**Product**
A six-rotor folding agricultural drone in a training fit, flown without spraying equipment or with a practice payload.

**Who needs it, and why**
- Public agricultural colleges teach field pilots and buy by tender.
- Learners land hard and break things. Staff must replace a blade or an arm on site with hand tools.

**Targets**
- Volume: 3,000 a year.
- Payload: 10 kg, hung underneath.
- Take-off mass with payload: 30 kg at most.
- Hover without payload: 0.38 h (about 23 minutes) on 1,470 W.
- In use: the circle swept by the rotors fits a 2.3 m launch pad.
- In transport: within 1.2 m across and 0.75 m high. One person opens and folds it without tools.
- Landing: withstands 2 g with full payload, touching down on one side first.
- The learner can tell its heading from the ground.
- The instructor can stop the motors by radio, and staff can isolate the supply by hand.

**Must fit**
- Two of the colleges' battery packs, together giving 44.4 V: each 22.2 V, 16 Ah, 186 × 60 × 76 mm and 2.05 kg.
- The colleges' practice payloads: four M5 bolts at 166 × 80 mm, body up to 280 mm deep.

**Environment**
- Open fields: dust, wet grass, light rain and fertiliser residue.

**Cost**
- A middle-priced machine. Cost matters, but so does the price of spares over years of lessons.

**The maker**
- A builder of farm drones that moulds plastics and casts light alloys.
- It has no carbon-fibre work.
- Its moulding press draws side cores only square to the mould.

# The design

**1. What the machine must lift and survive**

I estimate 13.9 kg without payload, but it may come nearer 16 kg. I therefore size for 26 kg with payload.
- Loaded hover: 26 × 9.81 / 6 = 42.5 N per rotor.
- Full thrust: 110 N per rotor, for control and gusts. This loads the arms.
- Landing on one side at 2 g: 26 × 9.81 × 2 = 510 N, or 255 N on each of two legs.

**2. Six rotors on a 2.3 m pad**

The rotor axes stand 700 mm from the centre, so neighbours are also 700 mm apart. Propellers of 650 mm leave 50 mm between tips and sweep 2,050 mm.

At 16 kg each rotor lifts 26 N. Ideal power is 26^1.5 / √(2 × 1.225 × 0.332) = 147 W. At 60% overall efficiency, six take 1,470 W. The packs hold 44.4 × 16 = 710 Wh, and 80% of that lasts 0.386 h.

Filling the pad would allow 733 mm propellers and save about 11% of the power. It would also lengthen every arm for endurance that nobody asked for.

**3. Arms that fold level**

Arms folding downward would make a narrower package. But a pod 384 mm beyond the fold, with its 55 mm guard, would hang 470 − 384 − 55 = 31 mm above the ground. Lift would also act about the fold's own axis. I choose upright pins, about which lift has no moment.

Each pin stands 31 mm beside the arm, 316 mm out. The arm swings 112° and snaps into a clip on the next arm. The folded machine measures 1,003 mm across its guards.

One-piece propellers fail here. Folded hubs stand 446 mm apart, so 650 mm propellers would strike each other or stick out beyond 1.2 m. Each blade therefore has its own pivot.

**4. A fold with little slack at the rotor**

At the pin the arm carries 110 × 0.384 = 42 N m. A second, drop-in pin is simpler, but 0.1 mm of clearance over a 46 mm joint becomes 0.8 mm at the rotor.

Instead, the halves meet on a slanting face inside a threaded sleeve. The sleeve's cone bears on the outer half alone, because the inner half's cone stands 1.5 mm back. Tightening draws the outer half home. The 6 mm pitch gives a lead angle of 2.8°, which friction holds. Removal takes 39 mm of travel, or 6.5 turns.

**5. Aluminium arms**

- The inner tube is an octagon, 35 mm across flats, which cannot turn in its sockets. At the body's face: 110 × 0.554 = 61 N m; over 1,410 mm³ this is 43 MPa.
- The outer tube is 30 × 1 mm. At its rivets: 110 × 0.306 = 34 N m; over 639 mm³ this is 53 MPa.

The front right arm is green and the front left one red, to show the heading.

**6. A drive pod that cools itself**

A controller in the body would send three heavy leads through each fold. In the pod, it needs one supply pair and a signal cable. Its finned case lies in the propeller's wash. The motor mount and case clamp the tube between them.

The motor drives directly. At 180 rpm/V it gives 60 / (2π × 180) = 0.053 N m/A.

| Rotor | Needs | Motor gives |
|---|---|---|
| Loaded hover | 1.2 N m | 1.3 N m at 25 A |
| Full speed, 5,700 rpm | 3.2 N m | 3.3 N m at 62 A |

The controller is rated at 80 A. Two 10 × 22 × 6 bearings guide the shaft, and a circlip takes the thrust. Vanes in the bell draw air between the coils.

At full speed a 0.05 kg blade, centred about 123 mm out, pulls 0.05 × 0.123 × 597² = 2.2 kN. Its 6 mm pin carries this in double shear at 39 MPa. The blade's moulded eye governs: it sees about 50 MPa, half of what moist PA6-GF30 bears, and its fatigue is to be tested.

**7. One body with six deep sockets**

Plates with tube clamps would need many pieces and leave the electronics open. One ribbed moulding holds each tube over 81 mm, with a central well for the distribution board. The press can draw only the two side sockets' cores. The other four cores are loaded by hand, and I accept that labour for a one-piece body.

**8. Height set by payload and packs**

The tray's underside stands 320 mm above the ground, 40 mm more than the deepest payload. Tray, pad and pack reach 401 mm. With 25 mm of clearance and 44 mm of body below the arm axes, the arms lie at 470 mm.

Four legs lean out 20° to skids about 490 mm apart. In a one-sided landing, each 18 × 1.5 mm leg carries 255 × 0.139 = 35 N m at its socket. Over 296 mm³ this is 119 MPa, well within the 500 MPa or so at which 7075-T6 yields. The 20 × 1 mm skid bears up to 255 × 0.169 = 43 N m beside its tee; over 270 mm³ this is 160 MPa. On one corner it doubles to 319 MPa, above the 275 MPa of 6061-T6, so the skid needs a thicker wall.

**9. Supply and leads**

The packs are in series, so pulling either plug isolates everything. All six rotors at full speed take 6 × 53 = 318 A, above the 175 A slow fuse. The flight controller therefore limits the supply to 150 A after 3 s.

A controller's current limit cannot stop a short in the leads ahead of it, and the 175 A fuse would let a lead meant for 53 A burn. Each arm's plus path therefore has its own 60 A fuse on the distribution board. At 135 A √s per mm², the lead's 2.08 mm² of copper takes (135 × 2.08)² = 79,000 A² s to go from 70 to 200 °C, which is 0.3 s at 500 A. The fuse is specified to blow within 0.1 s at that current.

Leads run inside the arms in a 9 mm sheath. Folding draws out about 62 mm, and loops in the well supply about 66 mm. The two mast leads run outside.

**Bought parts**

Stators, magnet rings, bearings, controllers, avionics, packs, connectors, fuses and fasteners are bought.

**How the pieces are made**

- Body, hinges, sleeves, clips, guards, blades and leg fittings: moulded PA6-GF30, with draft and ribs. Holes across the draw are drilled in jigs where a slide is not worthwhile.
- Canopy: moulded ASA. Its screw slots point to the centre and take up differing shrinkage.
- Motor mounts and cases: die-cast A380, drafted from their common joint, then drilled or tapped.
- Inner tubes: a drawn special section, sawn and tapped. Other tubes are standard stock.
- Motor bases, bells and shafts: turned; the bells' air slots are milled. Hubs are milled, so their pin seats are cut together.
- Tray: laser-cut flat sheet.
- Gaskets and pads: die-cut.

**Order of assembly and service**

1. Set inserts, status lamp and distribution board in the body.
2. Fit leg sockets, legs, tray clamps, skids, tray, fuse and harness.
3. Build each arm on the bench: tubes, hinge, sleeve and clip, then loom, controller, motor and guard.
4. Push each arm into its socket, fit four M4 screws and plug it in.
5. Fit masts, avionics, gasket and canopy.
6. Build each propeller on its pins, then screw it to its motor.
7. Strap in the packs.

To replace an arm, staff take out the packs, which cover some of the lower root screws, remove the canopy, lift the avionics plate, unplug the arm's leads and undo its four root screws. On a side arm the mast comes off first. A blade comes off after the hub screws and pin nuts.

**Check against the brief**

| Target | Verdict |
|---|---|
| 3,000 a year | Processes suit it; hand-loaded cores cost labour |
| 10 kg payload | Met on thrust: 660 N for 3 s and about 400 N at 150 A, against 255 N of weight; the motors' heat in loaded hover, at 1.2 of 1.3 N m, and the tray clamps' grip are to be tested |
| 30 kg | Met on estimate, 24 to 26 kg; to be weighed |
| 0.38 h on 1,470 W | To be tested; 0.386 h if overall efficiency is 60% |
| 2.3 m pad | Met, 2.05 m |
| 1.2 × 0.75 m in transport | Met, 1.00 × 0.65 m |
| Folding without tools | Sleeves and clips need no tools; one person's grip on a tight sleeve and the loom's slide, 66 mm of slack for 62 mm of travel, are to be tested |
| 2 g on one side | Legs and skids met with both ends of the skid down; on one corner the skid fails until its wall is thicker; legs in such landings, moulded sockets and inserts to be tested |
| Visible heading | Coloured arms provided; range to be tested |
| Radio stop, hand isolation | Isolation met by pulling either pack plug; radio stop, through receiver and flight controller, to be tested; there is no stop button on the machine |
| Packs and payload bolts | Met in size: packs drawn as specified, 5.5 mm holes at 166 × 80 mm; the colleges must still name their packs' plugs |
| Payload depth | Met, with about 38 mm below, since the battery straps pass under the tray |
| Repair with hand tools | Met |
| Dust, rain, residue | To be tested; the motors are open to air |
| Middle price | Not costed, nor are the spares; both must be before release |

I accept these weak spots, except where I call a need missed or a point open:
- The fold may leave about 0.2 mm of play at the motor, or 0.6 mm at the ends of the tolerances. The sleeve has no detent, so it needs a check before flight. Vibration could still unscrew it and let the arm fold in the air, so before release it must get a latch that opens by hand and has been tested under vibration. This need is missed, and the model has no latch yet. It remains to be worked out how a latch catches a sleeve that comes tight at a different angle on each arm, lets it travel 39 mm when open and clears the folded arms.
- Folded blades are held only by friction. For transport, a 20 × 350 mm hook-and-loop strap therefore goes round each arm's tube and its two blades, between sleeve and clip. Six straps are to come in the box; the model doesn't have them yet.
- Peak motor torque and loom travel have little reserve. Both are open: tests may call for a stronger motor and larger loops.
- The arms' fuses are soldered, so a blown one costs a new distribution board. At 120 A a lead bears about 5 s if it sheds no heat, and the fuse may take longer, so weak shorts can still burn a lead and are to be tested. This point is open: if the fuse is the slower, it must be a faster one or the lead thicker. Whether the fuse breaks the packs' full short-circuit current is also to be tested.

design.py (build123d, millimetres) builds the pieces and their assembly, and ends with product, the parts list, where each made piece names the folder of its shop programs. Its other words: bodies: what moves as one, the first standing still; joins: how the copies of a body hold; joints: a tree, each at 0 in the pose drawn; stops: copies that meet at the end of a range; followers: pushed along until they touch; cables: drawn only; order: each copy with the way it comes from, and how far; show: about six seconds of the product at work; limbs: a latch, tab or flap that bends as part of its piece; carries: the load of its use; yearly: how many are made in a year; spec: the ratings, loads, sizes and flows of such a product; drives: what moves each axis; tools: tool points with their payload; balances: it walks, flies, swims or balances. Part 1 of 3:

FILE: design.py
"""Six-rotor folding drone in training fit. The nose points to +y; arms are numbered anticlockwise from the right one."""

import functools
import math

from build123d import *


# Layout
REACH = 700  # centre to rotor axis
ARM_Z = 470  # arm axes above the ground
ARMS = (0, 60, 120, 180, 240, 300)
PROP_ANGLES = (104, 65, 70, -15, -7, 16)  # each hub, from +x
FOLD_X, PIN_Y, FOLD = 316, 31, 112  # the fold's pin, and how far the arm swings
DRAFT, RIB_DRAFT = 1, 0.55  # mouldings
DIE_OUT, DIE_IN = 1.5, 3  # draft of die castings
CLEAR = {3: 3.4, 4: 4.5}  # clearance holes
INSERT_LONG, INSERT_HOLE = {3: 6, 4: 8}, {3: 4, 4: 5.6}  # brass heat-set inserts, drawn at their holes' size

# Body, about the point where the arm axes meet
FACE, FACE_HALF = 146, 32  # the flat that an arm enters
NOTCH, NOSE = (119, 57), (24, 153)
DECK, SKIRT, BELLY, BEVEL = 28, -27, -44, 17
BODY_WALL, FLOOR, RIB, WEB = 3.2, 3, 1.4, 2.4
CORNER_R, PAD_CORNER_R = 1.2, 0.9  # inside corners; less on both sides of the leg pads, where bosses and flanges stand close to the ribs
WELL, WELL_WALL = 62, 2.2
LANE = 20.3  # the walls beside a socket
WAY_D = 25  # from each socket into the well; its rim keeps the leads off the tube's end
SOCKET_AF, SOCKET_LAND = (40.4, 41.6), 7  # over a socket's wall, at its floor and its mouth; the lands that the tube lies on
RINGS = (88, 114)  # ring ribs, and the screws that enter each inner tube from above and below
RING_R, RING_BORE, BOLT_SEAT = 7.6, 11.6, 23
POST_X, POST_TOP, POST_R = 136, 33, 4.2  # canopy posts
PLATE_POST_X, PLATE_ARMS = 72, (60, 120, 240, 300)
BOARD_Z, BOARD_POST_R, BOARD_POSTS = -33, 45, (30, 150, 210, 330)
PAD_Z, LEG_BOLTS, LEG_BOSS_R, LEG_BOSS_HIGH = -30, (24, 33), 5.8, 12  # the leg sockets' pads
LEG_TIE_W, LEG_TIE_ANGLE = 8, 19  # joins each pad's outermost boss to the wall
LAMP_TOP, LAMP_FOOT, LAMP_HIGH, LAMP_DEEP = 24, 17, 20, 7
LEAD_NOTCH, LEAD_NOTCH_W = (131, 44), 4.5  # for the antenna leads, closed round them with sealant
MAIN_PLUG, MAIN_PITCH = (28, 14, 16, 12), 13  # across, thick, grip, nose; one passes through the well's floor
SENSOR_WAY, SENSOR_WAY_D = (0, 62), 8  # the current sensor's lead enters the well

# Canopy: at each y, the crown's height, then (x, z) of the spine's edge and foot, the shoulder's edge and foot, and the brim
CANOPY_ROWS = (
    (0, 66, (44, 63), (52, 57), (100, 50), (111, 42), (170, 34)),
    (45, 65, (44, 62), (52, 56), (98, 49), (109, 42), (170, 33)),
    (90, 60, (42, 57), (50, 51), (83, 46), (93, 40), (170, 29)),
    (130, 50, (38, 48), (45, 44), (61, 42), (69, 38), (170, 23)),
    (165, 36, (34, 35), (40, 33), (50, 32), (58, 30), (170, 14)),
)
CANOPY_WALL, CANOPY_LIP, CANOPY_SEAT = 2.4, 1.6, 35.5
CANOPY_SLOT = 4.4  # the screws' slots point to the centre: they take up the two mouldings' shrinkage and keep the canopy centred
FACET_AT, FACET_TILT, FACET = (58, 15, 53.5), (-1.5, 8, 0), ((0, 0), (54, -34), (54, 75), (0, 75))  # sunk into each shoulder, ahead of a slanting step
GASKET_T, GASKET_SQUEEZED, GASKET_W = 3, 2, 3.2  # closed-cell foam; the posts set its squeeze

# Inner arm
INNER_AF, INNER_WALL, INNER_START = 35, 1.5, 65  # cold-drawn to 0.08 each way across its flats
LAND_W, LAND_WALLS = 6, {3: 3.3, 4: 4.6}  # the tube is thicker where it is tapped: M3 at the sides, M4 above and below
SEAT_PLAY, SEAT_LAND = 0.2, 32  # a tube's seat is parallel for this length, and drafted beyond
COLLAR_D, COLLAR_LONG, COLLAR_RIBS, COLLAR_GRIP = 51, 14, 40, 0.3

# Fold, about the arm axis abreast of the pin
HINGE_D, HINGE_FLAT, HINGE_BACK, TUBE_END, FLANGE_X = 44, 21, -62, 4, 8
HINGE_SCREWS, PLUG_X, PLUG_D = (-54, -30), -42, 11
LUG_IN, LUG_OUT, KNUCKLE_R, KNUCKLE_HALF, THRUST_HALF, PIN_D, PIN_BORE = 19.6, 25, 6.5, 18.5, 19.5, 5, 5.2
SPIGOT_R, SPIGOT_END, SCARF, CONE, NECK_R, CHANNEL_R = 19, 54, 7, (42, 44), 18, 15.5
TONGUE_RELIEF = 1.5  # the tongue's cone stands back, so that the sleeve bears on the outer half alone and draws it home
PITCH, RIDGE_HIGH, RIDGE_TIP, RIDGE_X, RIDGE_TURNS = 6, 1.4, 1.6, 18.5, 3
SLEEVE_X, SLEEVE_LONG, SLEEVE_R, SLEEVE_RIBS, SLEEVE_PLAY = 18, 38, 22.8, 24, 0.15
SLEEVE_RELIEF, RELIEF_CHAMFER = (36, 40), 1.6  # the thread ends in a chamfer, not in a feather edge
OUTER_D, OUTER_WALL, OUTER_START, OUTER_SOCKET_END = 30, 1, 57, 92
RIVET_X, RIVET_HOLE, RIVET_SINK_D, RIVET_SEAT, RIVET_GRIP = 78, 3.3, 6.8, 17.45, 3.55  # two pin the outer tube, sunk so that the sleeve passes
LOOM_D, LOOM_START, EYE_R, EYE_X = 9, 80, 10.5, 55.5  # the sheath round an arm's leads, and the eye that keeps it off the scarf
LOOM_BUSH_D, LOOM_BUSH_BORE, LOOM_BUSH_T, LOOM_BUSH_SLIT = 28.6, 8.4, 8, 1.2  # grips the sheath in the tube's far end
CLIP_AT, CLIP_W, CLIP_POST_R, CLIP_POST_HALF, CLIP_HALF, CLIP_SWING = (2.5, -32), 10, 4.6, 17, 21.5, 38
CLIP_CORNER_R = 1  # inside corners
CLIP_BARB, JAW_W, JAW_ROOT, JAW_UNDER, JAW_FLOOR, JAW_TIP = 2.1, 14, 46.5, 18.2, 9.3, 16  # an arm pulls free at about 35 N; its own weight pulls 15

# Pod, about the point where arm axis and rotor axis meet
POD_R, POD_WALL, POD_TOP, POD_CEILING, POD_FLOOR = 37, 2, 12, 9, -13
CLAMP_X, CLAMP_R, CLAMP_RIB_R, CLAMP_HALF, CLAMP_GAP, TUBE_STOP = -92, 17.6, 20.5, 25, 0.6, -42
LOCK_X, LOCK_TOP, LOCK_HOLE = -81, 19.5, 3.3  # a screw enters the tube: it sets the rotor upright and keeps the pod on
CLAMP_SCREWS = [(x, y) for x in (-86, -76) for y in (-21, 21)]
TIP_SCREWS, EAR_R, BOSS_R, BOSS_TOP, BOSS_FOOT = [(31, -30), (31, 30)], 4.8, 4, 6, -9
POD_GASKET_T, POD_GASKET_W, POD_WAY_R = 1.5, 3, 8
DOWEL_D, DOWEL_TOP, DOWEL_PLAY = 6, 2.1, 0.2  # a boss on each of the case's ears locates mount and gasket; it bottoms before the gasket is crushed
SNOUT_X, SNOUT_HALF, LENS_W, LENS_HIGH = 44, 18, 26, 12
LENS_CORNER_R = 0.9  # inside corners
FIN_PITCH, FIN_TIP, GUSSET_PITCH, GUSSET_TOP = 6, 1.2, 5, 13
CLAMP_PAD_X, NOZZLE_BOSSES = -60, ((0, -15), (0, 15))  # under the case; only a sprayer uses them
GUARD_R, GUARD_WALL, GUARD_BACK, GUARD_Z, GUARD_BAR, GUARD_LUG = 55, 5, 33, (-22, 38), 3, 5

# Motor: a 62 x 15 stator
FOOT_R, FOOT_TOP, FOOT_PCD, PILOT_D, PILOT_Z = 31, 17, 46, 28, 10
STATOR_D, STATOR_Z, STACK, STATOR_BORE, SLOTS, POLES = 62, 21, 15, 28, 24, 28
BEARING_D, BEARING_W, BEARING_ZS, BEARING_SEAT_D, SHOULDER_D = 22, 6, (10, 29.5), 21.99, 19.5  # 6900, in M7 seats; retaining compound holds them when the motor is hot
PRELOAD_SPRING = (10.2, 13.6, 2.2)  # bore, outside, working height; 5 when free, it takes up the tolerances along the shaft
BEARING_SHIM, SEAL_D, SEAL_SUNK = (10, 16, 0.5), 18.2, 0.3  # the shim lies on the upper bearing's inner ring, clear of its sunk seal
STOP_BORE, STOP_D, STOP_GAP = 14, 17, 0.3  # the bell's collar round the spring: it lands on the shim when the rotor is pressed down
WINDOW_D, WINDOW_AT = 9, (0, 23)  # for the phase leads
LEAD_SLEEVE_D, LEAD_SLEEVE_BORE, LEAD_SLEEVE_LONG = 9.4, 6, 8
SHAFT_D, SHAFT_END, SHAFT_HEAD_D, SHAFT_HEAD, SHAFT_PRESS, SHAFT_RELIEF = 10, 7.5, 14, 2.5, 0.03, 0.5
CLIP_GROOVE_D, CLIP_GROOVE_W, CLIP_GROOVE_Z = 9.6, 1.1, 9  # DIN 471
BELL_D, BELL_TOP, BELL_T, RING_BORE_D, RING_Z = 72, 46.5, 2.5, 68, (18, 40)
RING_ROOM_UNDER, RING_ROOM_BESIDE = 2, 1.5  # the mount's clamp is relieved where the magnet ring runs over it
VANES, VANE_R, FAN_SLOT_W, FAN_SLOT_R = 12, 24, 10, 21  # the bell is a radial fan: air enters under the ring, rises between the coils and leaves over the ring

# Propeller
PIVOT_X, HUB_R, HUB_END_R, HUB_BLOCK, WING_T, HUB_SQUARE = 27, 16, 12, 13, 8.3, 16
WASHER_T, ROOT_T, ROOT_R, CAP_T = 1.6, 8.8, 12, 2
BLADE_PIN_D, BLADE_PIN_LONG, PIN_SEAT_D, PIN_HEAD_ROOM = 6, 16, 6.03, 11  # ISO 7379; its shoulder lies in both hub and plate
BUSH_BORE, BUSH_D = 6.05, 12  # moulded into each root
ROOT_CORES = (9.2, 2.4, 4, (-38, 0, 38))  # from the pivot, across, deep, bearings; they thin the root's unloaded side from below
ROOT_PLAY, WAVE_HIGH, SHIM = 0.3, 0.9, (10, 16, 0.2)  # a wave spring on a shim, in a recess of the root, sets each blade's friction
# from the pivot: span, leading edge, trailing edge, thickness, pitch angle, rise
BLADE_ROWS = (
    (2, 11, -11, 6.1, 0, 0), (15, 11.5, -12, 6, 3, 0), (32, 13, -18, 5.4, 16, 1.5), (52, 15, -26.5, 4.6, 21, 2.5),
    (80, 16, -28, 4.2, 19, 3), (120, 15.5, -25.5, 3.9, 14.5, 3.5), (170, 14, -21.5, 3.4, 10.5, 4), (220, 12, -17.5, 3.1, 8.5, 4.5),
    (262, 9.5, -14, 2.8, 7, 5), (284, 5.5, -12, 2.5, 6.5, 5), (298, -2, -10, 2, 6, 5),
)

# Landing gear
LEG_X, LEG_Y, LEG_LEAN, LEG_D, LEG_WALL = 90, 60, 20, 18, 1.5
LEG_SOCKET_D, LEG_SOCKET_LONG, LEG_STOP, LEG_FLANGE, LEG_BOLT_AT = 24, 46, 9, 4, 34
SKID_D, SKID_WALL, SKID_LONG, CUSHION_D, CUSHION_BORE, CUSHION_LONG = 20, 1, 494, 32, 19.4, 166
TEE_D, TEE_LONG, TEE_HIGH, TEE_STOP, TEE_BOLT_AT = 26, 36, 44, 13, 32
TRAY_Z, TRAY_T, TRAY_W, TRAY_L, TRAY_SCREW_X = 320, 3, 236, 240, 108
TRAY_CLAMP_LONG, TRAY_TAB, PINCH_AT = 24, 3.5, (16.5, -16)
PACK, PACK_X, PACK_Y, PAD_T = (60, 186, 76), 42, -30, 2
STRAP_W, STRAP_T, STRAP_YS = 20, 1.5, (-85, 25)
PAYLOAD_SPAN, PAYLOAD_HOLE = (166, 80), 5.5  # four M5 beside the packs hang a payload from the tray's clear underside
LEAD_D, LEAD_HIGH, SENSOR_Y, SENSOR_BOX = 8, 14, -31, (16, 14, 26)  # the harness lies on the tray between the packs, and is tied at its current sensor
FUSE_Y, FUSE_BOX, FUSE_SCREW_X, FUSE_FOOT = -78, (56, 18, 22), 33, 3

# Masts and avionics
MAST_FOOT, MAST_POST_D, MAST_POST, MAST_D = 4.5, 14, 20, 8
MAST_RODS = {"short": 60, "tall": 122}
PLATE_AF, PLATE_T, PLATE_CORNER = 154, 2, 12
BOARD_AF, BOARD_T, SOCKET_X, XT60_PITCH = 100, 2, 34, 7.2
ARM_FUSE, ARM_FUSE_X = (11, 5, 4), 21  # along, across, high; each lies between the main pads and its arm's socket

UP, DOWN = (Align.CENTER, Align.CENTER, Align.MIN), (Align.CENTER, Align.CENTER, Align.MAX)


def lean(depth, angle=DRAFT):
    """How far a drafted face runs in over its depth."""
    return abs(depth) * math.tan(math.radians(angle))


def swung(point, angle):
    c, s = math.cos(math.radians(angle)), math.sin(math.radians(angle))
    return (point[0] * c - point[1] * s, point[0] * s + point[1] * c, *point[2:])


def inset(corners, by):
    """An anticlockwise outline, set in all round."""
    moved = []
    for a, b, c in zip(corners[-1:] + corners[:-1], corners, corners[1:] + corners[:1]):
        u, v = (Vector(b) - Vector(a)).normalized(), (Vector(c) - Vector(b)).normalized()
        reach = by / (1 + u.dot(v))
        moved.append((b[0] - (u.Y + v.Y) * reach, b[1] + (u.X + v.X) * reach))
    return moved


def regular(across_flats, sides):
    """A regular outline with a flat toward +x."""
    return [swung((across_flats / 2 / math.cos(math.pi / sides), 0), (k + 0.5) * 360 / sides) for k in range(sides)]


def oblong(x0, x1, y0, y1):
    return [(x0, y0), (x1, y0), (x1, y1), (x0, y1)]


def stack(corners, levels, plane=Plane.XY, radius=0):
    """A solid through an outline at each level (height, inset), its corners rounded to radius."""
    with BuildPart() as solid:
        for height, by in levels:
            with BuildSketch(plane.offset(height)) as section:
                Polygon(*inset(corners, by), align=None)
                if radius:
                    fillet(section.vertices(), max(radius - by, 0.2))
        loft(ruled=True)
    return solid.part


def drafted(corners, start, end, angle=DRAFT, plane=Plane.XY, radius=0):
    """An outline that narrows from start to end; if they lie on both sides of the plane, from the plane both ways."""
    levels = [(start, lean(start, angle)), (0, 0), (end, lean(end, angle))] if start * end < 0 else [(start, 0), (end, lean(end - start, angle))]
    return stack(corners, levels, plane, radius)


def lathed(profile, plane=Plane.XY, at=(0, 0)):
    """A profile of (radius, height), revolved about the plane's normal through a point of the plane."""
    upright = Plane(plane.from_local_coords(at), x_dir=plane.x_dir, z_dir=-plane.y_dir)
    with BuildPart() as solid:
        with BuildSketch(upright):
            Polygon(*profile, align=None)
        revolve(axis=Axis(upright.origin, plane.z_dir))
    return solid.part


def peg(radius, start, end, angle=DRAFT, at=(0, 0), plane=Plane.XY):
    """A round boss or core pin that narrows as drafted() does."""
    side = [(radius - lean(start, angle), start), (radius, 0)] if start * end < 0 else [(radius, start)]
    return lathed([(0, start), *side, (radius - lean(end - side[-1][1], angle), end), (0, end)], plane, at)


def hole(d, start, end, at=(0, 0), plane=Plane.XY):
    return lathed([(0, start), (d / 2, start), (d / 2, end), (0, end)], plane, at)


def blunted(room, mouth, radius=CORNER_R, standing=(), plane=Plane.XY):
    """The core of a pocket, less what stands in it, rounded on every ridge but those of its mouth: it leaves that radius in the inside corners."""
    with BuildPart() as core:
        add(room)
        if standing:
            add(standing, mode=Mode.SUBTRACT)
        sides, ridges = {}, []
        for face in core.faces():
            for edge in face.edges():
                sides.setdefault(edge, []).append(face.normal_at(edge @ 0.5))
        for edge, normals in sides.items():
            middle, fold = edge @ 0.5, normals[0] - normals[-1]
            if abs(plane.to_local_coords(middle).Z - mouth) > 0.01 and fold.length > 0.1 and not core.part.is_inside(middle + fold * 0.1):
                ridges.append(edge)
        fillet(ridges, radius)
    return core.part


ALONG_X = Plane(origin=(0, 0, 0), x_dir=(0, 0, 1), z_dir=(1, 0, 0))  # its points are (z, -y)
ALONG_Y = Plane(origin=(0, 0, 0), x_dir=(0, 0, 1), z_dir=(0, 1, 0))  # its points are (z, x)


QUARTER = [(FACE, FACE_HALF), NOTCH, swung((FACE, -FACE_HALF), 60), swung((FACE, FACE_HALF), 60), NOSE]
HALF = QUARTER + [(-x, y) for x, y in reversed(QUARTER)]
OUTLINE = HALF + [(-x, -y) for x, y in HALF]
QUADRANTS = ((1, 1), (-1, 1), (-1, -1), (1, -1))
LEG_HOLES = [(a * LEG_BOLTS[0] / 2, b * LEG_BOLTS[1] / 2) for a, b in QUADRANTS]
LAMP_OUTLINE = [(-LAMP_FOOT / 2, DECK - LAMP_HIGH), (LAMP_FOOT / 2, DECK - LAMP_HIGH), (LAMP_TOP / 2, DECK), (-LAMP_TOP / 2, DECK)]


def arm_plane(bearing):
    """Square to an arm; its normal points outward."""
    return Plane(origin=(0, 0, 0), x_dir=(0, 0, 1), z_dir=swung((1, 0, 0), bearing))


def octagon_seat(floor, mouth, plane):
    """The room for an inner tube, with a lead-in at its mouth."""
    way = math.copysign(1, mouth - floor)
    opened = lean(abs(mouth - floor) - SEAT_LAND, RIB_DRAFT)
    return stack(regular(INNER_AF + SEAT_PLAY, 8), [(floor, 0), (floor + way * SEAT_LAND, 0), (mouth - way * 1.5, -opened), (mouth + way * 0.1, -opened - 0.6)], plane)


def rib_cells():
    """The cells of one quarter of the web of ribs, by where they lie: over a socket, over a leg, or at nose and tail, from the well outward."""
    with BuildSketch() as plan:
        Polygon(*inset(OUTLINE, BODY_WALL), align=None)
        Polygon(*regular(2 * (WELL + WELL_WALL), 6), align=None, mode=Mode.SUBTRACT)
        for bearing in ARMS:
            ribs = [oblong(0, FACE, y - RIB / 2, y + RIB / 2) for y in (-LANE, 0, LANE)]
            ribs += [[swung(p, 30) for p in oblong(0, NOSE[1], -RIB / 2, RIB / 2)]]
            for x in RINGS:  # the outer ring stops short of the bays over the legs
                ends = [side * (lean(x + RIB / 2, 30) if x == RINGS[0] or (bearing + side * 30) % 180 == 90 else LANE) for side in (-1, 1)]
                ribs += [oblong(x - RIB / 2, x + RIB / 2, *ends)]
                if ends[1] > LANE:  # a gusset in the sharp corners
                    ribs += [[swung((math.hypot(x, lean(x, 30)) + a, b), 30) for a, b in ((0, 0), (-2.6, 4.5), (-5.2, 0), (-2.6, -4.5))]]
            for rib in ribs:
                Polygon(*[swung(p, bearing) for p in rib], align=None, mode=Mode.SUBTRACT)
    cells = {"lane": [], "leg": [], 0: [], 1: [], 2: []}
    for cell in plan.faces():
        middle = (cell.center().X, cell.center().Y)
        out, across = max(swung(middle, -bearing) for bearing in ARMS)
        kind = "lane" if abs(across) < LANE else "leg" if abs(middle[1]) < lean(middle[0], 60) else sum(out > x for x in RINGS)
        if min(middle) > 0:
            cells[kind].append(cell)
    return cells


def tapered(outline, start, end, angle=RIB_DRAFT):
    """A cell, or a list of corners, extruded with draft from one height up or down to another."""
    with BuildPart() as prism:
        with BuildSketch():
            if isinstance(outline, Face):
                add(outline)
            else:
                Polygon(*outline, align=None)
        extrude(amount=abs(end - start), taper=angle)
    return Pos(0, 0, start) * (prism.part if end > start else prism.part.mirror(Plane.XY))


def pockets(cells, start, end):
    return [tapered(cell, start, end) for cell in cells]


def bolt_boss(x):
    """A ring, and its core: the holes for two screws, sunk from both ends."""
    with BuildPart() as core:
        add([blunted(peg(RING_BORE / 2 + lean(end - way * BOLT_SEAT, RIB_DRAFT), end, way * BOLT_SEAT, RIB_DRAFT, (x, 0)), end) for way, end in ((1, DECK), (-1, BELLY))])
        add([peg(CLEAR[4] / 2 + 0.2, way * (BOLT_SEAT + 1), 0, RIB_DRAFT, (x, 0)) for way in (1, -1)])
    return peg(RING_R, BELLY, DECK, RIB_DRAFT, (x, 0)), core.part


def insert_post(x, top):
    """A post over a socket, and its core: the insert's hole, carried down to the socket's wall."""
    return peg(POST_R + 0.3, 0, top, RIB_DRAFT, (x, 0)), hole(INSERT_HOLE[3], SOCKET_AF[0] / 2 + 0.3, top, (x, 0))


def socket_core():
    """The room for an inner tube in the body, along x: drafted, but for a parallel land on each flat. The lands and the mouth have a lead-in, and the floor is the tube's stop."""
    seat, opened = (INNER_AF + SEAT_PLAY) / 2, 0.1 + lean(FACE - INNER_START, RIB_DRAFT)
    land = [(INNER_START - 1, seat), (FACE - 4, seat), (FACE - 1.5, seat + opened + 0.2), (INNER_START - 1, seat + opened + 0.2)]
    with BuildPart() as core:
        add(stack(regular(2 * seat, 8), [(INNER_START, -0.1), (FACE - 1.5, -opened), (FACE + 1, -opened - 1)], ALONG_X, CORNER_R))
        add([Rot(turn, 0, 0) * stack(land, [(-SOCKET_LAND / 2, 0), (SOCKET_LAND / 2, 0)]) for turn in range(0, 360, 45)], mode=Mode.SUBTRACT)
        add(peg(WAY_D / 2, INNER_START + 1, WELL - 1, plane=ALONG_X))
    return core.part


def floor_ways(spare=0):
    """Through the well's floor: for the main socket, and for the current sensor's lead."""
    across, thick = (size / 2 + 0.4 + spare for size in MAIN_PLUG[:2])
    return [drafted(oblong(-thick, thick, -across, across), BELLY, BELLY + FLOOR), peg(SENSOR_WAY_D / 2 + spare, BELLY, BELLY + FLOOR, 10, SENSOR_WAY)]


def well_core():
    """The central well, round the distribution board's posts."""
    posts = [peg(POST_R, BELLY + 1, BOARD_Z, at=swung((BOARD_POST_R, 0), bearing)) for bearing in BOARD_POSTS]
    return blunted(tapered(regular(2 * WELL, 6), DECK, BELLY + FLOOR), DECK, standing=posts)


def quarter_cores(standing):
    """The cores of the front right quarter of the body. They leave the sockets' walls and the bosses standing."""
    cells = rib_cells()
    inside_bevel = stack(OUTLINE, [(BELLY + FLOOR, BEVEL + 1), (SKIRT + 2, 2), (DECK + 1, 2)])
    flat_belly = tapered(inset(OUTLINE, BEVEL + 1.5), BELLY - 1, 0, DRAFT)
    above = pockets(cells["lane"] + cells[0], DECK, WEB / 2) + [p & inside_bevel for p in pockets(cells[2], DECK, BELLY + FLOOR)]
    below = [p & flat_belly for p in pockets(cells["lane"], BELLY, -WEB / 2)] + pockets(cells[0], BELLY, -WEB / 2) + pockets(cells[1], BELLY, DECK - WEB)
    cores = [blunted(room, mouth, standing=standing) for rooms, mouth in ((above, DECK), (below, BELLY)) for room in rooms]
    # Over the leg's pad, round its four bosses; and under it, the recess for the leg socket
    bolts, high = [(LEG_X + x, LEG_Y + y) for x, y in LEG_HOLES], (PAD_Z + 1, PAD_Z + LEG_BOSS_HIGH)
    tie = Pos(*bolts[0]) * Rot(0, 0, LEG_TIE_ANGLE) * tapered(oblong(0, 2 * LEG_BOSS_R, -LEG_TIE_W / 2, LEG_TIE_W / 2), *high, DRAFT)
    bosses = [tie, *(peg(LEG_BOSS_R, *high, at=at) for at in bolts)]
    cores += [blunted(room, DECK, PAD_CORNER_R, bosses) for room in pockets(cells["leg"], DECK, PAD_Z + FLOOR)]
    wall, side = WELL + WELL_WALL, LANE + RIB / 2
    recess = [(wall, side), (FACE + 20, side), swung((FACE + 20, -side), 60), swung((wall, -side), 60), (wall, lean(wall, 30))]
    return cores + [blunted(tapered(recess, BELLY, PAD_Z, DRAFT), BELLY, PAD_CORNER_R)]


@functools.cache
def make_body():
    sides = [(BELLY, BEVEL), (SKIRT, lean(SKIRT)), (0, 0), (DECK, lean(DECK))]
    flare = math.degrees(math.atan2(SOCKET_AF[1] - SOCKET_AF[0], 2 * (FACE - WELL - 3)))
    socket = ALONG_X.location * tapered(regular(SOCKET_AF[1], 8), FACE - 2, WELL + 1, flare)
    bosses = [(bearing, *boss) for boss in (*map(bolt_boss, RINGS), insert_post(POST_X, POST_TOP)) for bearing in ARMS]
    bosses += [(bearing, *insert_post(PLATE_POST_X, DECK)) for bearing in PLATE_ARMS]
    with BuildPart() as body:
        add(stack(OUTLINE, sides))
        add([Rot(0, 0, bearing) * boss for bearing, boss, _ in bosses])
        # Ribs across the bevel at nose and tail
        tooth = [(NOSE[1] - BEVEL + 1, BELLY + 2), (NOSE[1] - BEVEL + 4, BELLY + 2), (NOSE[1] - 2, SKIRT - 4), (NOSE[1] - 2, SKIRT - 1)]
        teeth = [stack(tooth, [(x - 1, 0), (x + 1, 0)], Plane.YZ) for x in (-18, -9, 0, 9, 18)]
        add([Rot(0, 0, end) * t for end in (0, 180) for t in teeth])
        # Notches in the rim for the status lamp and the antenna leads
        add(stack(LAMP_OUTLINE, [(NOSE[1] - LAMP_DEEP, 0), (NOSE[1] + 1, 0)], Plane.XZ), mode=Mode.SUBTRACT)
        notch = drafted(oblong(-5, 5, -LEAD_NOTCH_W / 2, LEAD_NOTCH_W / 2), DECK, DECK - LEAD_NOTCH_W, 3)
        add([Pos(a * LEAD_NOTCH[0], -LEAD_NOTCH[1]) * Rot(0, 0, -a * 45) * notch for a in (1, -1)], mode=Mode.SUBTRACT)
        # The well, and holes for screws and inserts
        add([well_core(), *floor_ways()], mode=Mode.SUBTRACT)
        add([hole(INSERT_HOLE[3], BOARD_Z - 8, BOARD_Z, swung((BOARD_POST_R, 0), bearing)) for bearing in BOARD_POSTS], mode=Mode.SUBTRACT)
        add([hole(INSERT_HOLE[4], BELLY, PAD_Z + 9.5, (a * LEG_X + x, b * LEG_Y + y)) for a, b in QUADRANTS for x, y in LEG_HOLES], mode=Mode.SUBTRACT)
        add([Rot(0, 0, bearing) * core for bearing, _, core in bosses], mode=Mode.SUBTRACT)
        # Sockets, the cells between the ribs, and slots in the bevel under each arm
        bore = socket_core()
        add([Rot(0, 0, bearing) * bore for bearing in ARMS], mode=Mode.SUBTRACT)
        cores = quarter_cores([Rot(0, 0, bearing) * socket for bearing in ARMS[:2]] + [Rot(0, 0, bearing) * boss for bearing, boss, _ in bosses if bearing in ARMS[:2]])
        cores += [core.mirror(Plane.YZ) for core in cores]
        slots = [blunted(tapered(oblong(FACE - BEVEL, FACE - BODY_WALL, y - 3.2, y + 3.2), BELLY, -WEB / 2), BELLY, standing=[socket]) for y in (-16, -8, 0, 8, 16)]
        add([Rot(0, 0, end) * core for end in (0, 180) for core in cores] + [Rot(0, 0, bearing) * slot for bearing in ARMS for slot in slots], mode=Mode.SUBTRACT)
    return body.part


def canopy_crown(lowered):
    """All that lies under the canopy's top face, or under its inside."""
    rows = [(-y, *rest) for y, *rest in reversed(CANOPY_ROWS[1:])] + list(CANOPY_ROWS)
    sections = []
    for y, crown, *steps in rows:
        right = [(x - lowered * 0.25, y, z - lowered) for x, z in steps]
        left = [(-x, y, z) for x, y, z in reversed(right)]
        arch = Edge.make_three_point_arc(left[-1], (0, y, crown - lowered), right[0])
        rest = [*right, (right[-1][0], y, 0), (left[0][0], y, 0), *left]
        sections.append(Wire([arch, *(Edge.make_line(a, b) for a, b in zip(rest, rest[1:]))]))
    facet = Pos(0, 0, -lowered) * Pos(*FACET_AT) * Rot(*FACET_TILT) * stack(list(FACET), [(0, -lowered * 0.3), (4 + lowered, -5.5 - lowered * 1.7)])
    return Solid.make_loft(sections).cut(facet, facet.mirror(Plane.YZ))


CANOPY_Z = DECK + GASKET_SQUEEZED


@functools.cache
def make_canopy():
    lip, out = DECK - 1.5, -0.3 - CANOPY_LIP
    posts = [swung((POST_X, 0), bearing) for bearing in ARMS]
    with BuildPart() as room:
        add(stack(OUTLINE, [(lip - 1, -0.3), (CANOPY_Z, -0.1)]))
        add(stack(OUTLINE, [(CANOPY_Z, 1.8), (CANOPY_Z + 2, 1.9), (CANOPY_Z + 14, 18), (70, 19)]) & canopy_crown(CANOPY_WALL))
        add([peg(5.4, 48, POST_TOP, at=at) for at in posts], mode=Mode.SUBTRACT)
    with BuildPart() as canopy:
        add(stack(OUTLINE, [(lip, out), (CANOPY_Z + 3.4, out + 0.4), (CANOPY_Z + 16.4, out + 18), (70, out + 19)]) & canopy_crown(0))
        add(room.part, mode=Mode.SUBTRACT)
        add([peg(3.7, 50, CANOPY_SEAT, at=at) for at in posts], mode=Mode.SUBTRACT)
        with BuildSketch(Plane.XY.offset(POST_TOP)):
            with PolarLocations(POST_X, len(ARMS)):
                SlotOverall(CANOPY_SLOT, CLEAR[3])
        extrude(amount=CANOPY_SEAT - POST_TOP, mode=Mode.SUBTRACT)
    return canopy.part


def make_gasket():
    with BuildPart() as gasket:
        with BuildSketch():
            Polygon(*inset(OUTLINE, 0.1), align=None)
            Polygon(*inset(OUTLINE, 0.1 + GASKET_W), align=None, mode=Mode.SUBTRACT)
        extrude(amount=GASKET_T)
    return gasket.part


PLATE_SLOTS, PLATE_SLOT = ((-56, 0), (56, 0)), (12, 40)  # for the signal leads
PLATE_WAY, PLATE_WAY_D = (0, 66), 12  # for the leads of the power module and the current sensor


def make_avionics_plate():
    with BuildPart() as plate:
        with BuildSketch() as plan:
            Polygon(*regular(PLATE_AF, 6), align=None)
            fillet(plan.vertices(), PLATE_CORNER)
            with Locations(*PLATE_SLOTS):
                SlotOverall(PLATE_SLOT[1], PLATE_SLOT[0], rotation=90, mode=Mode.SUBTRACT)
            with Locations(PLATE_WAY):
                Circle(PLATE_WAY_D / 2, mode=Mode.SUBTRACT)
            with Locations(*[swung((PLATE_POST_X, 0), bearing) for bearing in PLATE_ARMS]):
                Circle(CLEAR[3] / 2, mode=Mode.SUBTRACT)
        extrude(amount=PLATE_T)
    return plate.part


INNER_END = FOLD_X + TUBE_END


def inner_bore():
    """An octagon with a land inside each of its four upright and level flats."""
    flat, corners = INNER_AF / 2 - INNER_WALL, []
    for turn, thread in ((0, 4), (90, 3), (180, 4), (270, 3)):
        half = [(flat, -lean(flat, 22.5)), (flat, -LAND_W / 2 - 1), (INNER_AF / 2 - LAND_WALLS[thread], -LAND_W / 2)]
        corners += [swung(p, turn) for p in half + [(x, -y) for x, y in reversed(half)]]
    return corners


def make_inner_tube():
    """In the arm's own frame: x runs out from the centre of the body."""
    with BuildPart() as tube:
        with BuildSketch(ALONG_X.offset(INNER_START)):
            Polygon(*regular(INNER_AF, 8), align=None)
            Polygon(*inner_bore(), align=None, mode=Mode.SUBTRACT)
        extrude(amount=INNER_END - INNER_START)
        add([hole(4, -INNER_AF, INNER_AF, (x, 0)) for x in RINGS], mode=Mode.SUBTRACT)  # M4 above and below; nothing crosses the bore
        for x in HINGE_SCREWS:  # M3 in all four walls
            add([hole(3, -INNER_AF, INNER_AF, (FOLD_X + x, 0)), hole(3, -INNER_AF, INNER_AF, (0, FOLD_X + x), ALONG_Y)], mode=Mode.SUBTRACT)
    return tube.part


def make_root_collar():
    r = COLLAR_D / 2
    with BuildPart() as collar:
        add(lathed([(0, 0), (r - 0.8, 0), (r - 1.1, COLLAR_LONG - 1.5), (r - 2.6, COLLAR_LONG), (0, COLLAR_LONG)]))
        rib = drafted(oblong(r - 2, r, -1.1, 1.1), 0, COLLAR_LONG - 2.5)
        with PolarLocations(0, COLLAR_RIBS):
            add(rib)
        add(stack(regular(INNER_AF, 8), [(0, -1), (1.5, COLLAR_GRIP), (COLLAR_LONG, COLLAR_GRIP)]), mode=Mode.SUBTRACT)  # grips the tube
    return collar.part


def scarf_y(x):
    """Where the two halves of the spigot meet."""
    return SCARF * (1 - 2 * (x - FLANGE_X) / (SPIGOT_END - FLANGE_X))


def beside_scarf(side, start, end):
    """All that lies on one side of the scarf."""
    corners = [(start, scarf_y(start)), (end, scarf_y(end)), (end, side * 30), (start, side * 30)]
    return stack(corners[::side], [(-30, 0), (30, 0)])


def helix_ridge(root, high, tip, start, turns):
    """A right-handed ridge of 60 degrees about z, sunk a little into its root radius; it begins toward +x at that height."""
    foot = tip / 2 + lean(high + 0.3, 30)
    section = Face(Wire.make_polygon([(root - 0.3, 0, -foot), (root + high, 0, -tip / 2), (root + high, 0, tip / 2), (root - 0.3, 0, foot)]))
    turn = Solid.sweep(section, Edge.make_helix(PITCH, PITCH, root), is_frenet=True)
    return [Pos(0, 0, start + k * PITCH) * turn for k in range(turns)]


THREAD_AXIS = Plane(origin=(0, 0, 0), x_dir=(0, 1, 0), z_dir=(1, 0, 0))  # the ridges begin and end on the open side of the tongue
LUG = [(FLANGE_X, 5.5), (FLANGE_X, PIN_Y + 8), (-8, PIN_Y + 8), (-23, 18), (-23, 5.5)]
LUG_POCKETS = (
    [(-19.4, 19.6), (-18.4, 18.6), (-7.4, 28.2), (-7.4, 35)],
    [(-20.6, 8), (-16.4, 8), (-5.8, 25.4), (-6.8, 26.4), (-20.6, 14.4)],
    [(-14.4, 8), (-8.2, 8), (-3, 24), (-4.2, 24.6)],
    [(-6.4, 8), (1.4, 8), (1.4, 23.5), (-1.4, 23.5)],
    [(3, 8), (5.6, 8), (5.6, 26), (3, 24.5)],
)
GRID = [(-22.6, 5.5), (-8.5, 5.5), (-8.8, 35), (-10.2, 35), (-22.3, 18)]  # ribs that tie the lugs together behind the knuckle
GRID_CELLS = [oblong(z, z + 8.4, x, x + 4.4) for x in (-20.8, -14.8) for z in (-19.05, -9.15, 0.75, 10.65)]


def lug_gap():
    return drafted(oblong(-LUG_IN - 0.2, LUG_IN + 0.2, LUG[-1][0] - 1, FLANGE_X + 0.6), PIN_Y + 10, 0, RIB_DRAFT, ALONG_Y)


def hinge_channel():
    return peg(CHANNEL_R, SPIGOT_END, TUBE_END - 1, RIB_DRAFT, plane=ALONG_X)


def hinge_inner_moulding():
    r = HINGE_D / 2
    with BuildPart() as tongue:
        add(lathed([(0, TUBE_END), (SPIGOT_R, TUBE_END), (SPIGOT_R, CONE[0] - TONGUE_RELIEF), (NECK_R, CONE[1] - TONGUE_RELIEF), (NECK_R, SPIGOT_END - 0.2), (0, SPIGOT_END - 0.2)], ALONG_X))
        for ridge in helix_ridge(SPIGOT_R, RIDGE_HIGH, RIDGE_TIP, RIDGE_X, RIDGE_TURNS):
            add(THREAD_AXIS.location * ridge)
        add(beside_scarf(1, FLANGE_X - 2, SPIGOT_END + 1), mode=Mode.SUBTRACT)
    with BuildPart() as hinge:
        # Lugs with their fans of pockets, and the block that carries the clip's post
        add(stack(LUG, [(-LUG_OUT, lean(LUG_OUT)), (0, 0), (LUG_OUT, lean(LUG_OUT))], radius=3))
        add(lug_gap(), mode=Mode.SUBTRACT)
        add(stack(GRID, [(-LUG_IN - 1, 0), (LUG_IN + 1, 0)]))
        add([drafted(cell, PIN_Y + 10, 0, RIB_DRAFT, ALONG_Y) for cell in GRID_CELLS], mode=Mode.SUBTRACT)
        block = oblong(2 * CLIP_AT[0] - FLANGE_X, FLANGE_X, CLIP_AT[1] + CLIP_W / 2 + 0.05, 8)
        add(drafted(block, -LUG_OUT, LUG_OUT))
        add([peg(CLIP_POST_R, -CLIP_POST_HALF, CLIP_POST_HALF, at=CLIP_AT), drafted(oblong(CLIP_AT[0] - 1.6, CLIP_AT[0] + 1.6, CLIP_AT[1], -r - 3.5), -CLIP_POST_HALF, CLIP_POST_HALF)])
        for way in (1, -1):
            add([drafted(pocket, way * LUG_OUT, way * (LUG_IN + 1.8), 3) for pocket in LUG_POCKETS], mode=Mode.SUBTRACT)
            add(drafted(oblong(-0.4, FLANGE_X - 2.8, -r - 2.5, 5.5), way * LUG_OUT, way * 1.2, RIB_DRAFT), mode=Mode.SUBTRACT)
        # Socket, with a flat and a locating plug above and below
        socket = lathed([(0, HINGE_BACK), (r - 0.6, HINGE_BACK), (r, HINGE_BACK + 0.6), (r, FLANGE_X - 1.4), (r - 1, FLANGE_X - 0.4), (0, FLANGE_X - 0.4)], ALONG_X)
        add(socket & stack(oblong(HINGE_BACK - 1, FLANGE_X, -r - 1, r + 1), [(-HINGE_FLAT, 0), (HINGE_FLAT, 0)]))
        add([peg(PLUG_D / 2, way * (HINGE_FLAT - 1), way * (HINGE_FLAT + 1), 3, (PLUG_X, 0)) for way in (1, -1)])
        add(tongue.part)
        add([octagon_seat(TUBE_END, HINGE_BACK, ALONG_X), hinge_channel()], mode=Mode.SUBTRACT)
        add([hole(PIN_BORE, -LUG_OUT, LUG_OUT, (0, PIN_Y)), *(peg(1.8, way * CLIP_POST_HALF, 0, RIB_DRAFT, CLIP_AT) for way in (1, -1))], mode=Mode.SUBTRACT)
        add([hole(CLEAR[3], -r, r, (x, 0)) for x in HINGE_SCREWS], mode=Mode.SUBTRACT)
    return hinge.part


def make_hinge_inner():
    with BuildPart() as hinge:
        add(hinge_inner_moulding())
        add([hole(CLEAR[3], -HINGE_D, HINGE_D, (0, x), ALONG_Y) for x in HINGE_SCREWS], mode=Mode.SUBTRACT)
    return hinge.part


WEB_HALF, WEB_CORES = KNUCKLE_HALF - 0.3, (((12.4, 14.5), 12), ((12.4, 20.8), 0), ((11.8, 25.8), 0), ((7.2, 28.2), 0))


def hinge_outer_moulding():
    start, web = FLANGE_X + 0.2, SLEEVE_X - 1.4
    with BuildPart() as hinge:
        add(lathed([(0, start), (SPIGOT_R, start), (SPIGOT_R, CONE[0]), (NECK_R, CONE[1]), (NECK_R, OUTER_SOCKET_END - 4), (NECK_R - 1, OUTER_SOCKET_END), (0, OUTER_SOCKET_END)], ALONG_X))
        # Knuckle, on a web that bears the arm while it is unlocked
        add(drafted([(start, 8), (web, 8), (web, 27.5), (3.5, PIN_Y + 5), (2, PIN_Y - 5), (start, 23.5)], -WEB_HALF, WEB_HALF))
        add([peg(1.6, way * WEB_HALF, way * floor, RIB_DRAFT, at) for at, floor in WEB_CORES for way in (1, -1)], mode=Mode.SUBTRACT)
        add(peg(KNUCKLE_R, -KNUCKLE_HALF, KNUCKLE_HALF, at=(0, PIN_Y)))
        add([peg(KNUCKLE_R - 0.8, way * KNUCKLE_HALF, way * THRUST_HALF, 40, (0, PIN_Y)) for way in (1, -1)])  # thrust bosses, coned to lead into the fork
        add(beside_scarf(-1, start - 1, SPIGOT_END), mode=Mode.SUBTRACT)
        add(peg(CHANNEL_R, start - 1, SPIGOT_END + 0.5, RIB_DRAFT, plane=ALONG_X), mode=Mode.SUBTRACT)
        seat = (OUTER_D + SEAT_PLAY) / 2  # 0.1 of bond line
        bore = [(0, SPIGOT_END), (EYE_R + 1.5, SPIGOT_END), (EYE_R, EYE_X), (EYE_R + 0.6, OUTER_START), (seat, OUTER_START), (seat, OUTER_SOCKET_END - 1), (seat + 0.4, OUTER_SOCKET_END), (0, OUTER_SOCKET_END)]
        add([lathed(bore, ALONG_X), *(peg(PIN_D / 2 - 0.1, way * THRUST_HALF, 0, RIB_DRAFT, (0, PIN_Y)) for way in (1, -1))], mode=Mode.SUBTRACT)
    return hinge.part


def make_hinge_outer():
    with BuildPart() as hinge:
        add(hinge_outer_moulding())
        add([hole(PIN_D + 0.1, -LUG_OUT, LUG_OUT, (0, PIN_Y)), hole(RIVET_HOLE, -HINGE_D, HINGE_D, (0, RIVET_X), ALONG_Y)], mode=Mode.SUBTRACT)
        sink = [(0, RIVET_SEAT - lean(RIVET_SINK_D / 2, 31)), (RIVET_SINK_D / 2, RIVET_SEAT), (RIVET_SINK_D / 2, HINGE_D), (0, HINGE_D)]  # a drill's point
        add([lathed([(r, side * y) for r, y in sink], ALONG_Y, (0, RIVET_X)) for side in (1, -1)], mode=Mode.SUBTRACT)
    return hinge.part


def sleeve_shell():
    """The lock sleeve's outside, along z from its mouth."""
    ribbed = SLEEVE_LONG - 11
    with BuildPart() as shell:
        add(lathed([(0, 0), (SLEEVE_R + 0.3, 0), (SLEEVE_R, ribbed + 1), (NECK_R + 2.4, SLEEVE_LONG), (0, SLEEVE_LONG)]))
        rib = drafted(oblong(SLEEVE_R - 1, SLEEVE_R + 1.3, -1.6, 1.6), 0, ribbed)
        with PolarLocations(0, SLEEVE_RIBS):
            add(rib)
    return shell.part


GROOVE_R, GROOVE_TIP = SPIGOT_R + RIDGE_HIGH + 0.2, RIDGE_TIP + 0.1
RELIEF_R = GROOVE_R + 0.1
CONE_SHIFT = SLEEVE_PLAY * (CONE[1] - CONE[0]) / (SPIGOT_R - NECK_R)  # the bore has play, its cone has none
SLEEVE_BORE = [(r, x - SLEEVE_X) for r, x in (
    (SPIGOT_R + SLEEVE_PLAY + 0.6, SLEEVE_X), (SPIGOT_R + SLEEVE_PLAY, SLEEVE_X + 0.6), (SPIGOT_R + SLEEVE_PLAY, CONE[0] - CONE_SHIFT),
    (NECK_R + SLEEVE_PLAY, CONE[1] - CONE_SHIFT), (NECK_R + SLEEVE_PLAY, SLEEVE_X + SLEEVE_LONG))]


@functools.cache
def make_lock_sleeve():
    """Its cone draws the outer half of the spigot onto the scarf and against the pin, which takes up their play. The thread is cut in the moulding"""
    with BuildPart() as sleeve:
        add(sleeve_shell())
        add(lathed([(0, 0), *SLEEVE_BORE, (0, SLEEVE_LONG)]), mode=Mode.SUBTRACT)
        before_relief = hole(2 * SLEEVE_R, -PITCH * 2, SLEEVE_RELIEF[0] - SLEEVE_X + 1)
        for groove in helix_ridge(SPIGOT_R, GROOVE_R - SPIGOT_R, GROOVE_TIP, RIDGE_X - SLEEVE_X - PITCH, RIDGE_TURNS + 2):
            add(groove & before_relief, mode=Mode.SUBTRACT)
        near, far = (x - SLEEVE_X for x in SLEEVE_RELIEF)
        relief = [(0, near - RELIEF_CHAMFER), (RELIEF_R - RELIEF_CHAMFER, near - RELIEF_CHAMFER), (RELIEF_R, near), (RELIEF_R, far), (0, far)]
        add(lathed(relief), mode=Mode.SUBTRACT)
    return sleeve.part


def clip_reach():
    """From the clip's pivot to the axis of the folded tube of the arm before."""
    on_tube = swung(tuple(Vector(FOLD_X, PIN_Y) + Vector(swung((0, -PIN_Y), FOLD)))[:2], -60)
    return swung((on_tube[0] - FOLD_X - CLIP_AT[0], on_tube[1] - CLIP_AT[1]), CLIP_SWING)[0]


def arm_clip_moulding():
    """About its pivot, the jaw toward +x. Flats on its ears stop it at both ends of its swing; the upper jaw has the barb."""
    jaw, r, half, neck, ear = clip_reach(), OUTER_D / 2, JAW_W / 2, CLIP_W / 2, CLIP_POST_HALF + 0.05
    heel, heel_tip = swung((0, neck), CLIP_SWING), swung((-neck - 0.4, neck), CLIP_SWING)
    barb, mouth = jaw + math.sqrt(r**2 - (r - CLIP_BARB) ** 2) + 0.4, jaw + JAW_TIP + 1
    with BuildPart() as clip:
        side = [(-2 * half, -CLIP_HALF), (jaw - 22, -CLIP_HALF), (jaw + 2, -r - 3.4), (jaw + JAW_TIP, -r - 2.6), (jaw + JAW_TIP, r + 2.6), (jaw + 2, r + 3.4), (jaw - 22, CLIP_HALF), (-2 * half, CLIP_HALF)]
        add(drafted(side, -half, half, plane=Plane.XZ))
        with BuildSketch():
            flare = [(JAW_ROOT / 2, neck), (JAW_ROOT - 3, half), (mouth, half)]
            Polygon((-2.5, -neck), *[(x, -y) for x, y in flare], *reversed(flare), (0, neck), (0, 0), heel, heel_tip, (heel_tip[0] - 0.02, 0), align=None)
            Circle(neck)
        extrude(amount=CLIP_HALF + 1, both=True, mode=Mode.INTERSECT)
        for way in (1, -1):
            add(drafted(oblong(-2 * half, neck + 2.5, -ear - lean(half), ear + lean(half)), way * half, 0, plane=Plane.XZ, radius=CLIP_CORNER_R), mode=Mode.SUBTRACT)
            add(peg(r + lean(half), way * half, 0, at=(jaw, 0), plane=Plane.XZ), mode=Mode.SUBTRACT)
            lead_in = [(jaw, -r), (barb, -r), (mouth, -r - 1.4), (mouth, r + 1.4), (barb, r - CLIP_BARB), (jaw, r - CLIP_BARB)]
            add(stack(lead_in, [(0, 0), (way * half, -lean(half))], Plane.XZ), mode=Mode.SUBTRACT)
            relief = [(JAW_ROOT - 3, JAW_FLOOR), (jaw - 8, JAW_FLOOR), (jaw + 3, r - 1.7), (jaw - 3, r + 1.1), (JAW_ROOT, JAW_UNDER), (JAW_ROOT - 2.1, JAW_UNDER - 0.7), (JAW_ROOT - 3, JAW_UNDER - 2.4)]
            add(drafted(relief, way * half, 0, plane=Plane.XZ, radius=CLIP_CORNER_R), mode=Mode.SUBTRACT)  # lets the upper jaw spring
            cells = [oblong(x, x + 9.2, z, z + 11) for x in (10, 21, 32) for z in (-18.1, -5.5, 7.1)]
            cells += [oblong(43, 47.5, -5.5, 7.5), [(43, -7.1), (43, -18.1), (jaw - 7, -16.4), (48.5, -7.1)]]
            add([blunted(drafted(cell, way * half, way * 1, plane=Plane.XZ), way * half, CLIP_CORNER_R, plane=Plane.XZ) for cell in cells], mode=Mode.SUBTRACT)
    return clip.part


def make_arm_clip():
    with BuildPart() as clip:
        add(arm_clip_moulding())
        add(hole(3.2, -CLIP_HALF - 1, CLIP_HALF + 1), mode=Mode.SUBTRACT)
    return clip.part


OUTER_LONG = REACH + TUBE_STOP - FOLD_X - OUTER_START
TUBE_LOCK_X = OUTER_LONG + LOCK_X - TUBE_STOP


def make_outer_tube():
    with BuildPart() as tube:
        with BuildSketch(Plane.YZ):
            Circle(OUTER_D / 2)
            Circle(OUTER_D / 2 - OUTER_WALL, mode=Mode.SUBTRACT)
        extrude(amount=OUTER_LONG)
        add([hole(LOCK_HOLE, 0, OUTER_D, (TUBE_LOCK_X, 0)), hole(RIVET_HOLE, -OUTER_D, OUTER_D, (0, RIVET_X - OUTER_START), ALONG_Y)], mode=Mode.SUBTRACT)
    return tube.part


def make_loom_bush():
    """Slit, so that it goes round the sheath; the tube squeezes it shut."""
    with BuildPart() as bush:
        with BuildSketch():
            Circle(LOOM_BUSH_D / 2)
            Circle(LOOM_BUSH_BORE / 2, mode=Mode.SUBTRACT)
            Rectangle(LOOM_BUSH_D, LOOM_BUSH_SLIT, align=(Align.MIN, Align.CENTER), mode=Mode.SUBTRACT)
        extrude(amount=LOOM_BUSH_T)
    return bush.part


FOOT_SCREWS = [swung((FOOT_PCD / 2, 0), a) for a in (45, 135, 225, 315)]
HUB_SCREWS = [(a * HUB_SQUARE / 2, b * HUB_SQUARE / 2) for a, b in QUADRANTS]
BELL_HOLES = [swung(at, turn) for at in HUB_SCREWS for turn in (0, 45)]  # a spare set lies between the hub's
SNOUT = oblong(20, SNOUT_X, -SNOUT_HALF, SNOUT_HALF)
EARS = [[swung(p, math.degrees(math.atan2(y, x))) for p in oblong(POD_R - 6, math.hypot(x, y) + EAR_R, -EAR_R, EAR_R)] for x, y in TIP_SCREWS]

def pod_half(height, boss):
    """What mount and case have in common: the drum, and half of the ribbed clamp. Both are cast from the face where they meet."""
    way = math.copysign(1, height)
    drum = POD_R - lean(height, DIE_OUT)
    with BuildPart() as half:
        add(lathed([(0, CLAMP_X), (CLAMP_R - 1.2, CLAMP_X), (CLAMP_R, CLAMP_X + 1.2), (CLAMP_R, -35.5), (CLAMP_R - 3, -32.5), (0, -32.5)], ALONG_X))
        add(drafted(oblong(CLAMP_X + 0.1, 0, -30, 30), 0, way * 20, DIE_OUT), mode=Mode.INTERSECT)
        add(lathed([(0, 0), (POD_R, 0), (drum, height - way), (drum - 1, height), (0, height)]))
        flange = [(CLAMP_X + 1, -CLAMP_HALF), (-40, -CLAMP_HALF), (-18, -31.5), (-18, 31.5), (-40, CLAMP_HALF), (CLAMP_X + 1, CLAMP_HALF)]
        add(drafted(flange, 0, way * 3, DIE_OUT, radius=3))
        slope = [(0, CLAMP_HALF), (way * 4, CLAMP_HALF), (way * GUSSET_TOP, 13.5)]
        gussets = stack(slope + [(z, -y) for z, y in reversed(slope)], [(CLAMP_X, 0), (0, 0)], ALONG_X)
        for x in range(-69, -38, GUSSET_PITCH):  # gussets beside the tube; on the mount, the two nearest the drum run over it
            rib = stack(oblong(x - 1.15, x + 1.15, -CLAMP_HALF + 0.8, CLAMP_HALF - 0.8), [(way, 0), (way * 19.5, lean(18.5, DIE_OUT))])
            add(rib & gussets)
            if way > 0 and x > TUBE_STOP - GUSSET_PITCH:
                add(rib & hole(2 * CLAMP_RIB_R, x - 2, x + 2, plane=ALONG_X))
        for y in {y for _, y in CLAMP_SCREWS}:
            pad = oblong(CLAMP_SCREWS[0][0] - BOSS_R, CLAMP_SCREWS[-1][0] + BOSS_R, *sorted((y * 0.6, y + math.copysign(BOSS_R - 0.4, y))))
            add(drafted(pad, way, boss, DIE_OUT, radius=3))
        add(drafted(oblong(-7, 7, -POD_R - 0.2, POD_R + 0.2), 0, way * 3.4, DIE_OUT))  # flats for the gate
        add([drafted(ear, 0, boss, DIE_OUT, radius=EAR_R - 0.6) for ear in EARS])
    return half.part


def pod_seat():
    """The tube's seat with its lead-in and its stop, and the cable way."""
    r = OUTER_D / 2
    return lathed([(0, CLAMP_X - 1), (r + 0.6, CLAMP_X - 1), (r, CLAMP_X + 1), (r, TUBE_STOP), (r - 2.5, TUBE_STOP + 1.5), (r - 2.5, -38), (POD_WAY_R, -34), (POD_WAY_R, -30), (0, -30)], ALONG_X)


def pod_rooms(height):
    """The drum's inside, the tube's seat, and the gap that lets the clamp squeeze."""
    way, inside = math.copysign(1, height), POD_R - POD_WALL - lean(height, DIE_IN)
    return [lathed([(0, 0), (POD_R - POD_WALL, 0), (inside, height - way), (inside - 1, height), (0, height)]), pod_seat(), hole(-3 * CLAMP_X, -CLAMP_GAP, CLAMP_GAP)]


def lamp_window():
    return drafted(oblong(SNOUT_X - 5, SNOUT_X + 2, -LENS_W / 2 - 0.7, LENS_W / 2 + 0.7), 0, -LENS_HIGH - CLAMP_GAP, DIE_IN)


def motor_mount_casting():
    with BuildPart() as mount:
        add(pod_half(POD_TOP, BOSS_TOP))
        add(drafted(SNOUT, 0, 3, DIE_OUT, radius=3))  # lid of the lamp
        add(peg(4.5, 12, LOCK_TOP, DIE_OUT, (LOCK_X, 0)))
        add(pod_rooms(POD_CEILING), mode=Mode.SUBTRACT)
        add(peg(BELL_D / 2 + RING_ROOM_BESIDE, RING_Z[0], RING_Z[0] - RING_ROOM_UNDER, 2 * DIE_IN), mode=Mode.SUBTRACT)
        add([peg(d / 2 + lean(3, DIE_IN), POD_CEILING, POD_TOP, DIE_IN, at) for d, at in ((PILOT_D + 0.1, (0, 0)), (WINDOW_D, WINDOW_AT), *((CLEAR[3], at) for at in FOOT_SCREWS))], mode=Mode.SUBTRACT)
        add([peg(CLEAR[3] / 2 + lean(BOSS_TOP, DIE_IN), 0, BOSS_TOP, DIE_IN, at) for at in CLAMP_SCREWS + TIP_SCREWS], mode=Mode.SUBTRACT)
        add([peg(DOWEL_D / 2 + DOWEL_PLAY, 0, DOWEL_TOP + DOWEL_PLAY, DIE_IN, at) for at in TIP_SCREWS], mode=Mode.SUBTRACT)
    return mount.part


def make_motor_mount():
    with BuildPart() as mount:
        add(motor_mount_casting())
        add(hole(3, 0, LOCK_TOP, (LOCK_X, 0)), mode=Mode.SUBTRACT)  # M3
    return mount.part


def controller_case_casting():
    under = POD_FLOOR - 2.4
    with BuildPart() as case:
        add(pod_half(under, BOSS_FOOT))
        add(drafted(SNOUT, 0, -LENS_HIGH - 5, DIE_OUT, radius=3))
        for x in range(-30, 31, FIN_PITCH):  # the fins deepen toward the tip
            chord, deep = math.sqrt((POD_R - 2) ** 2 - (abs(x) + 1) ** 2), 7 + x / 10
            half = FIN_TIP / 2 + lean(deep + 1, DIE_OUT)
            add(drafted(oblong(x - half, x + half, -chord, chord), under + 1, under - deep, DIE_OUT))
        spine = stack([(-30, under + 2), (-30, under - 3.6), (30, under - 9.6), (30, under + 2)], [(-2, 0), (2, 0)], Plane.XZ)
        add(drafted(oblong(-31, 31, -1, 1), under + 1, under - 10, DIE_OUT) & spine)
        add([peg(3.4, under + 1, under - 7.4, DIE_OUT, at) for at in NOZZLE_BOSSES] + [peg(6.5, -12, -CLAMP_R - 0.8, DIE_OUT, (CLAMP_PAD_X, 0))])
        add([peg(1.6, under - 7.4, under - 1, DIE_IN, at) for at in NOZZLE_BOSSES], mode=Mode.SUBTRACT)
        add(pod_rooms(POD_FLOOR), mode=Mode.SUBTRACT)
        add([peg(DOWEL_D / 2, -1, DOWEL_TOP, DIE_OUT, at) for at in TIP_SCREWS])
        add(drafted(inset(SNOUT, POD_WALL), 0, -LENS_HIGH - 2.7, DIE_IN, radius=1.5), mode=Mode.SUBTRACT)
        add(lamp_window(), mode=Mode.SUBTRACT)
    return case.part


def make_controller_case():
    with BuildPart() as case:
        add(controller_case_casting())
        add([hole(3, BOSS_FOOT, 0, at) for at in CLAMP_SCREWS], mode=Mode.SUBTRACT)  # M3
        add([hole(CLEAR[3], BOSS_FOOT, DOWEL_TOP, at) for at in TIP_SCREWS], mode=Mode.SUBTRACT)
    return case.part


def make_pod_gasket():
    """Round the drum and the lamp, and along both sides of the tube. Its self-adhesive back holds it on the case."""
    with BuildPart() as gasket:
        with BuildSketch():
            Circle(POD_R)
            for corners, radius in ((SNOUT, 3), *((ear, EAR_R - 0.6) for ear in EARS)):
                add(stack(corners, [(0, 0), (1, 0)], radius=radius).faces().sort_by(Axis.Z)[0])
            for side in (1, -1):
                Polygon(*oblong(CLAMP_X + 1, -POD_R / 2, *sorted((side * OUTER_D / 2, side * (OUTER_D / 2 + POD_GASKET_W)))), align=None)
            Circle(POD_R - POD_GASKET_W, mode=Mode.SUBTRACT)
            Polygon(*inset(SNOUT, POD_GASKET_W + 0.2), align=None, mode=Mode.SUBTRACT)
            Polygon(*oblong(-POD_R - 1, 0, -POD_WAY_R - 3, POD_WAY_R + 3), align=None, mode=Mode.SUBTRACT)
            with Locations(*TIP_SCREWS):
                Circle(DOWEL_D / 2, mode=Mode.SUBTRACT)
        extrude(amount=POD_GASKET_T, dir=(0, 0, 1))
    return gasket.part


LENS_X, LENS_LONG = SNOUT_X - 4.4, 7.5
LAMP_BOARD, LAMP_LEADS = (22, 9, 1), ((-1.8, -2.4), (1.8, -2.4))  # plus first
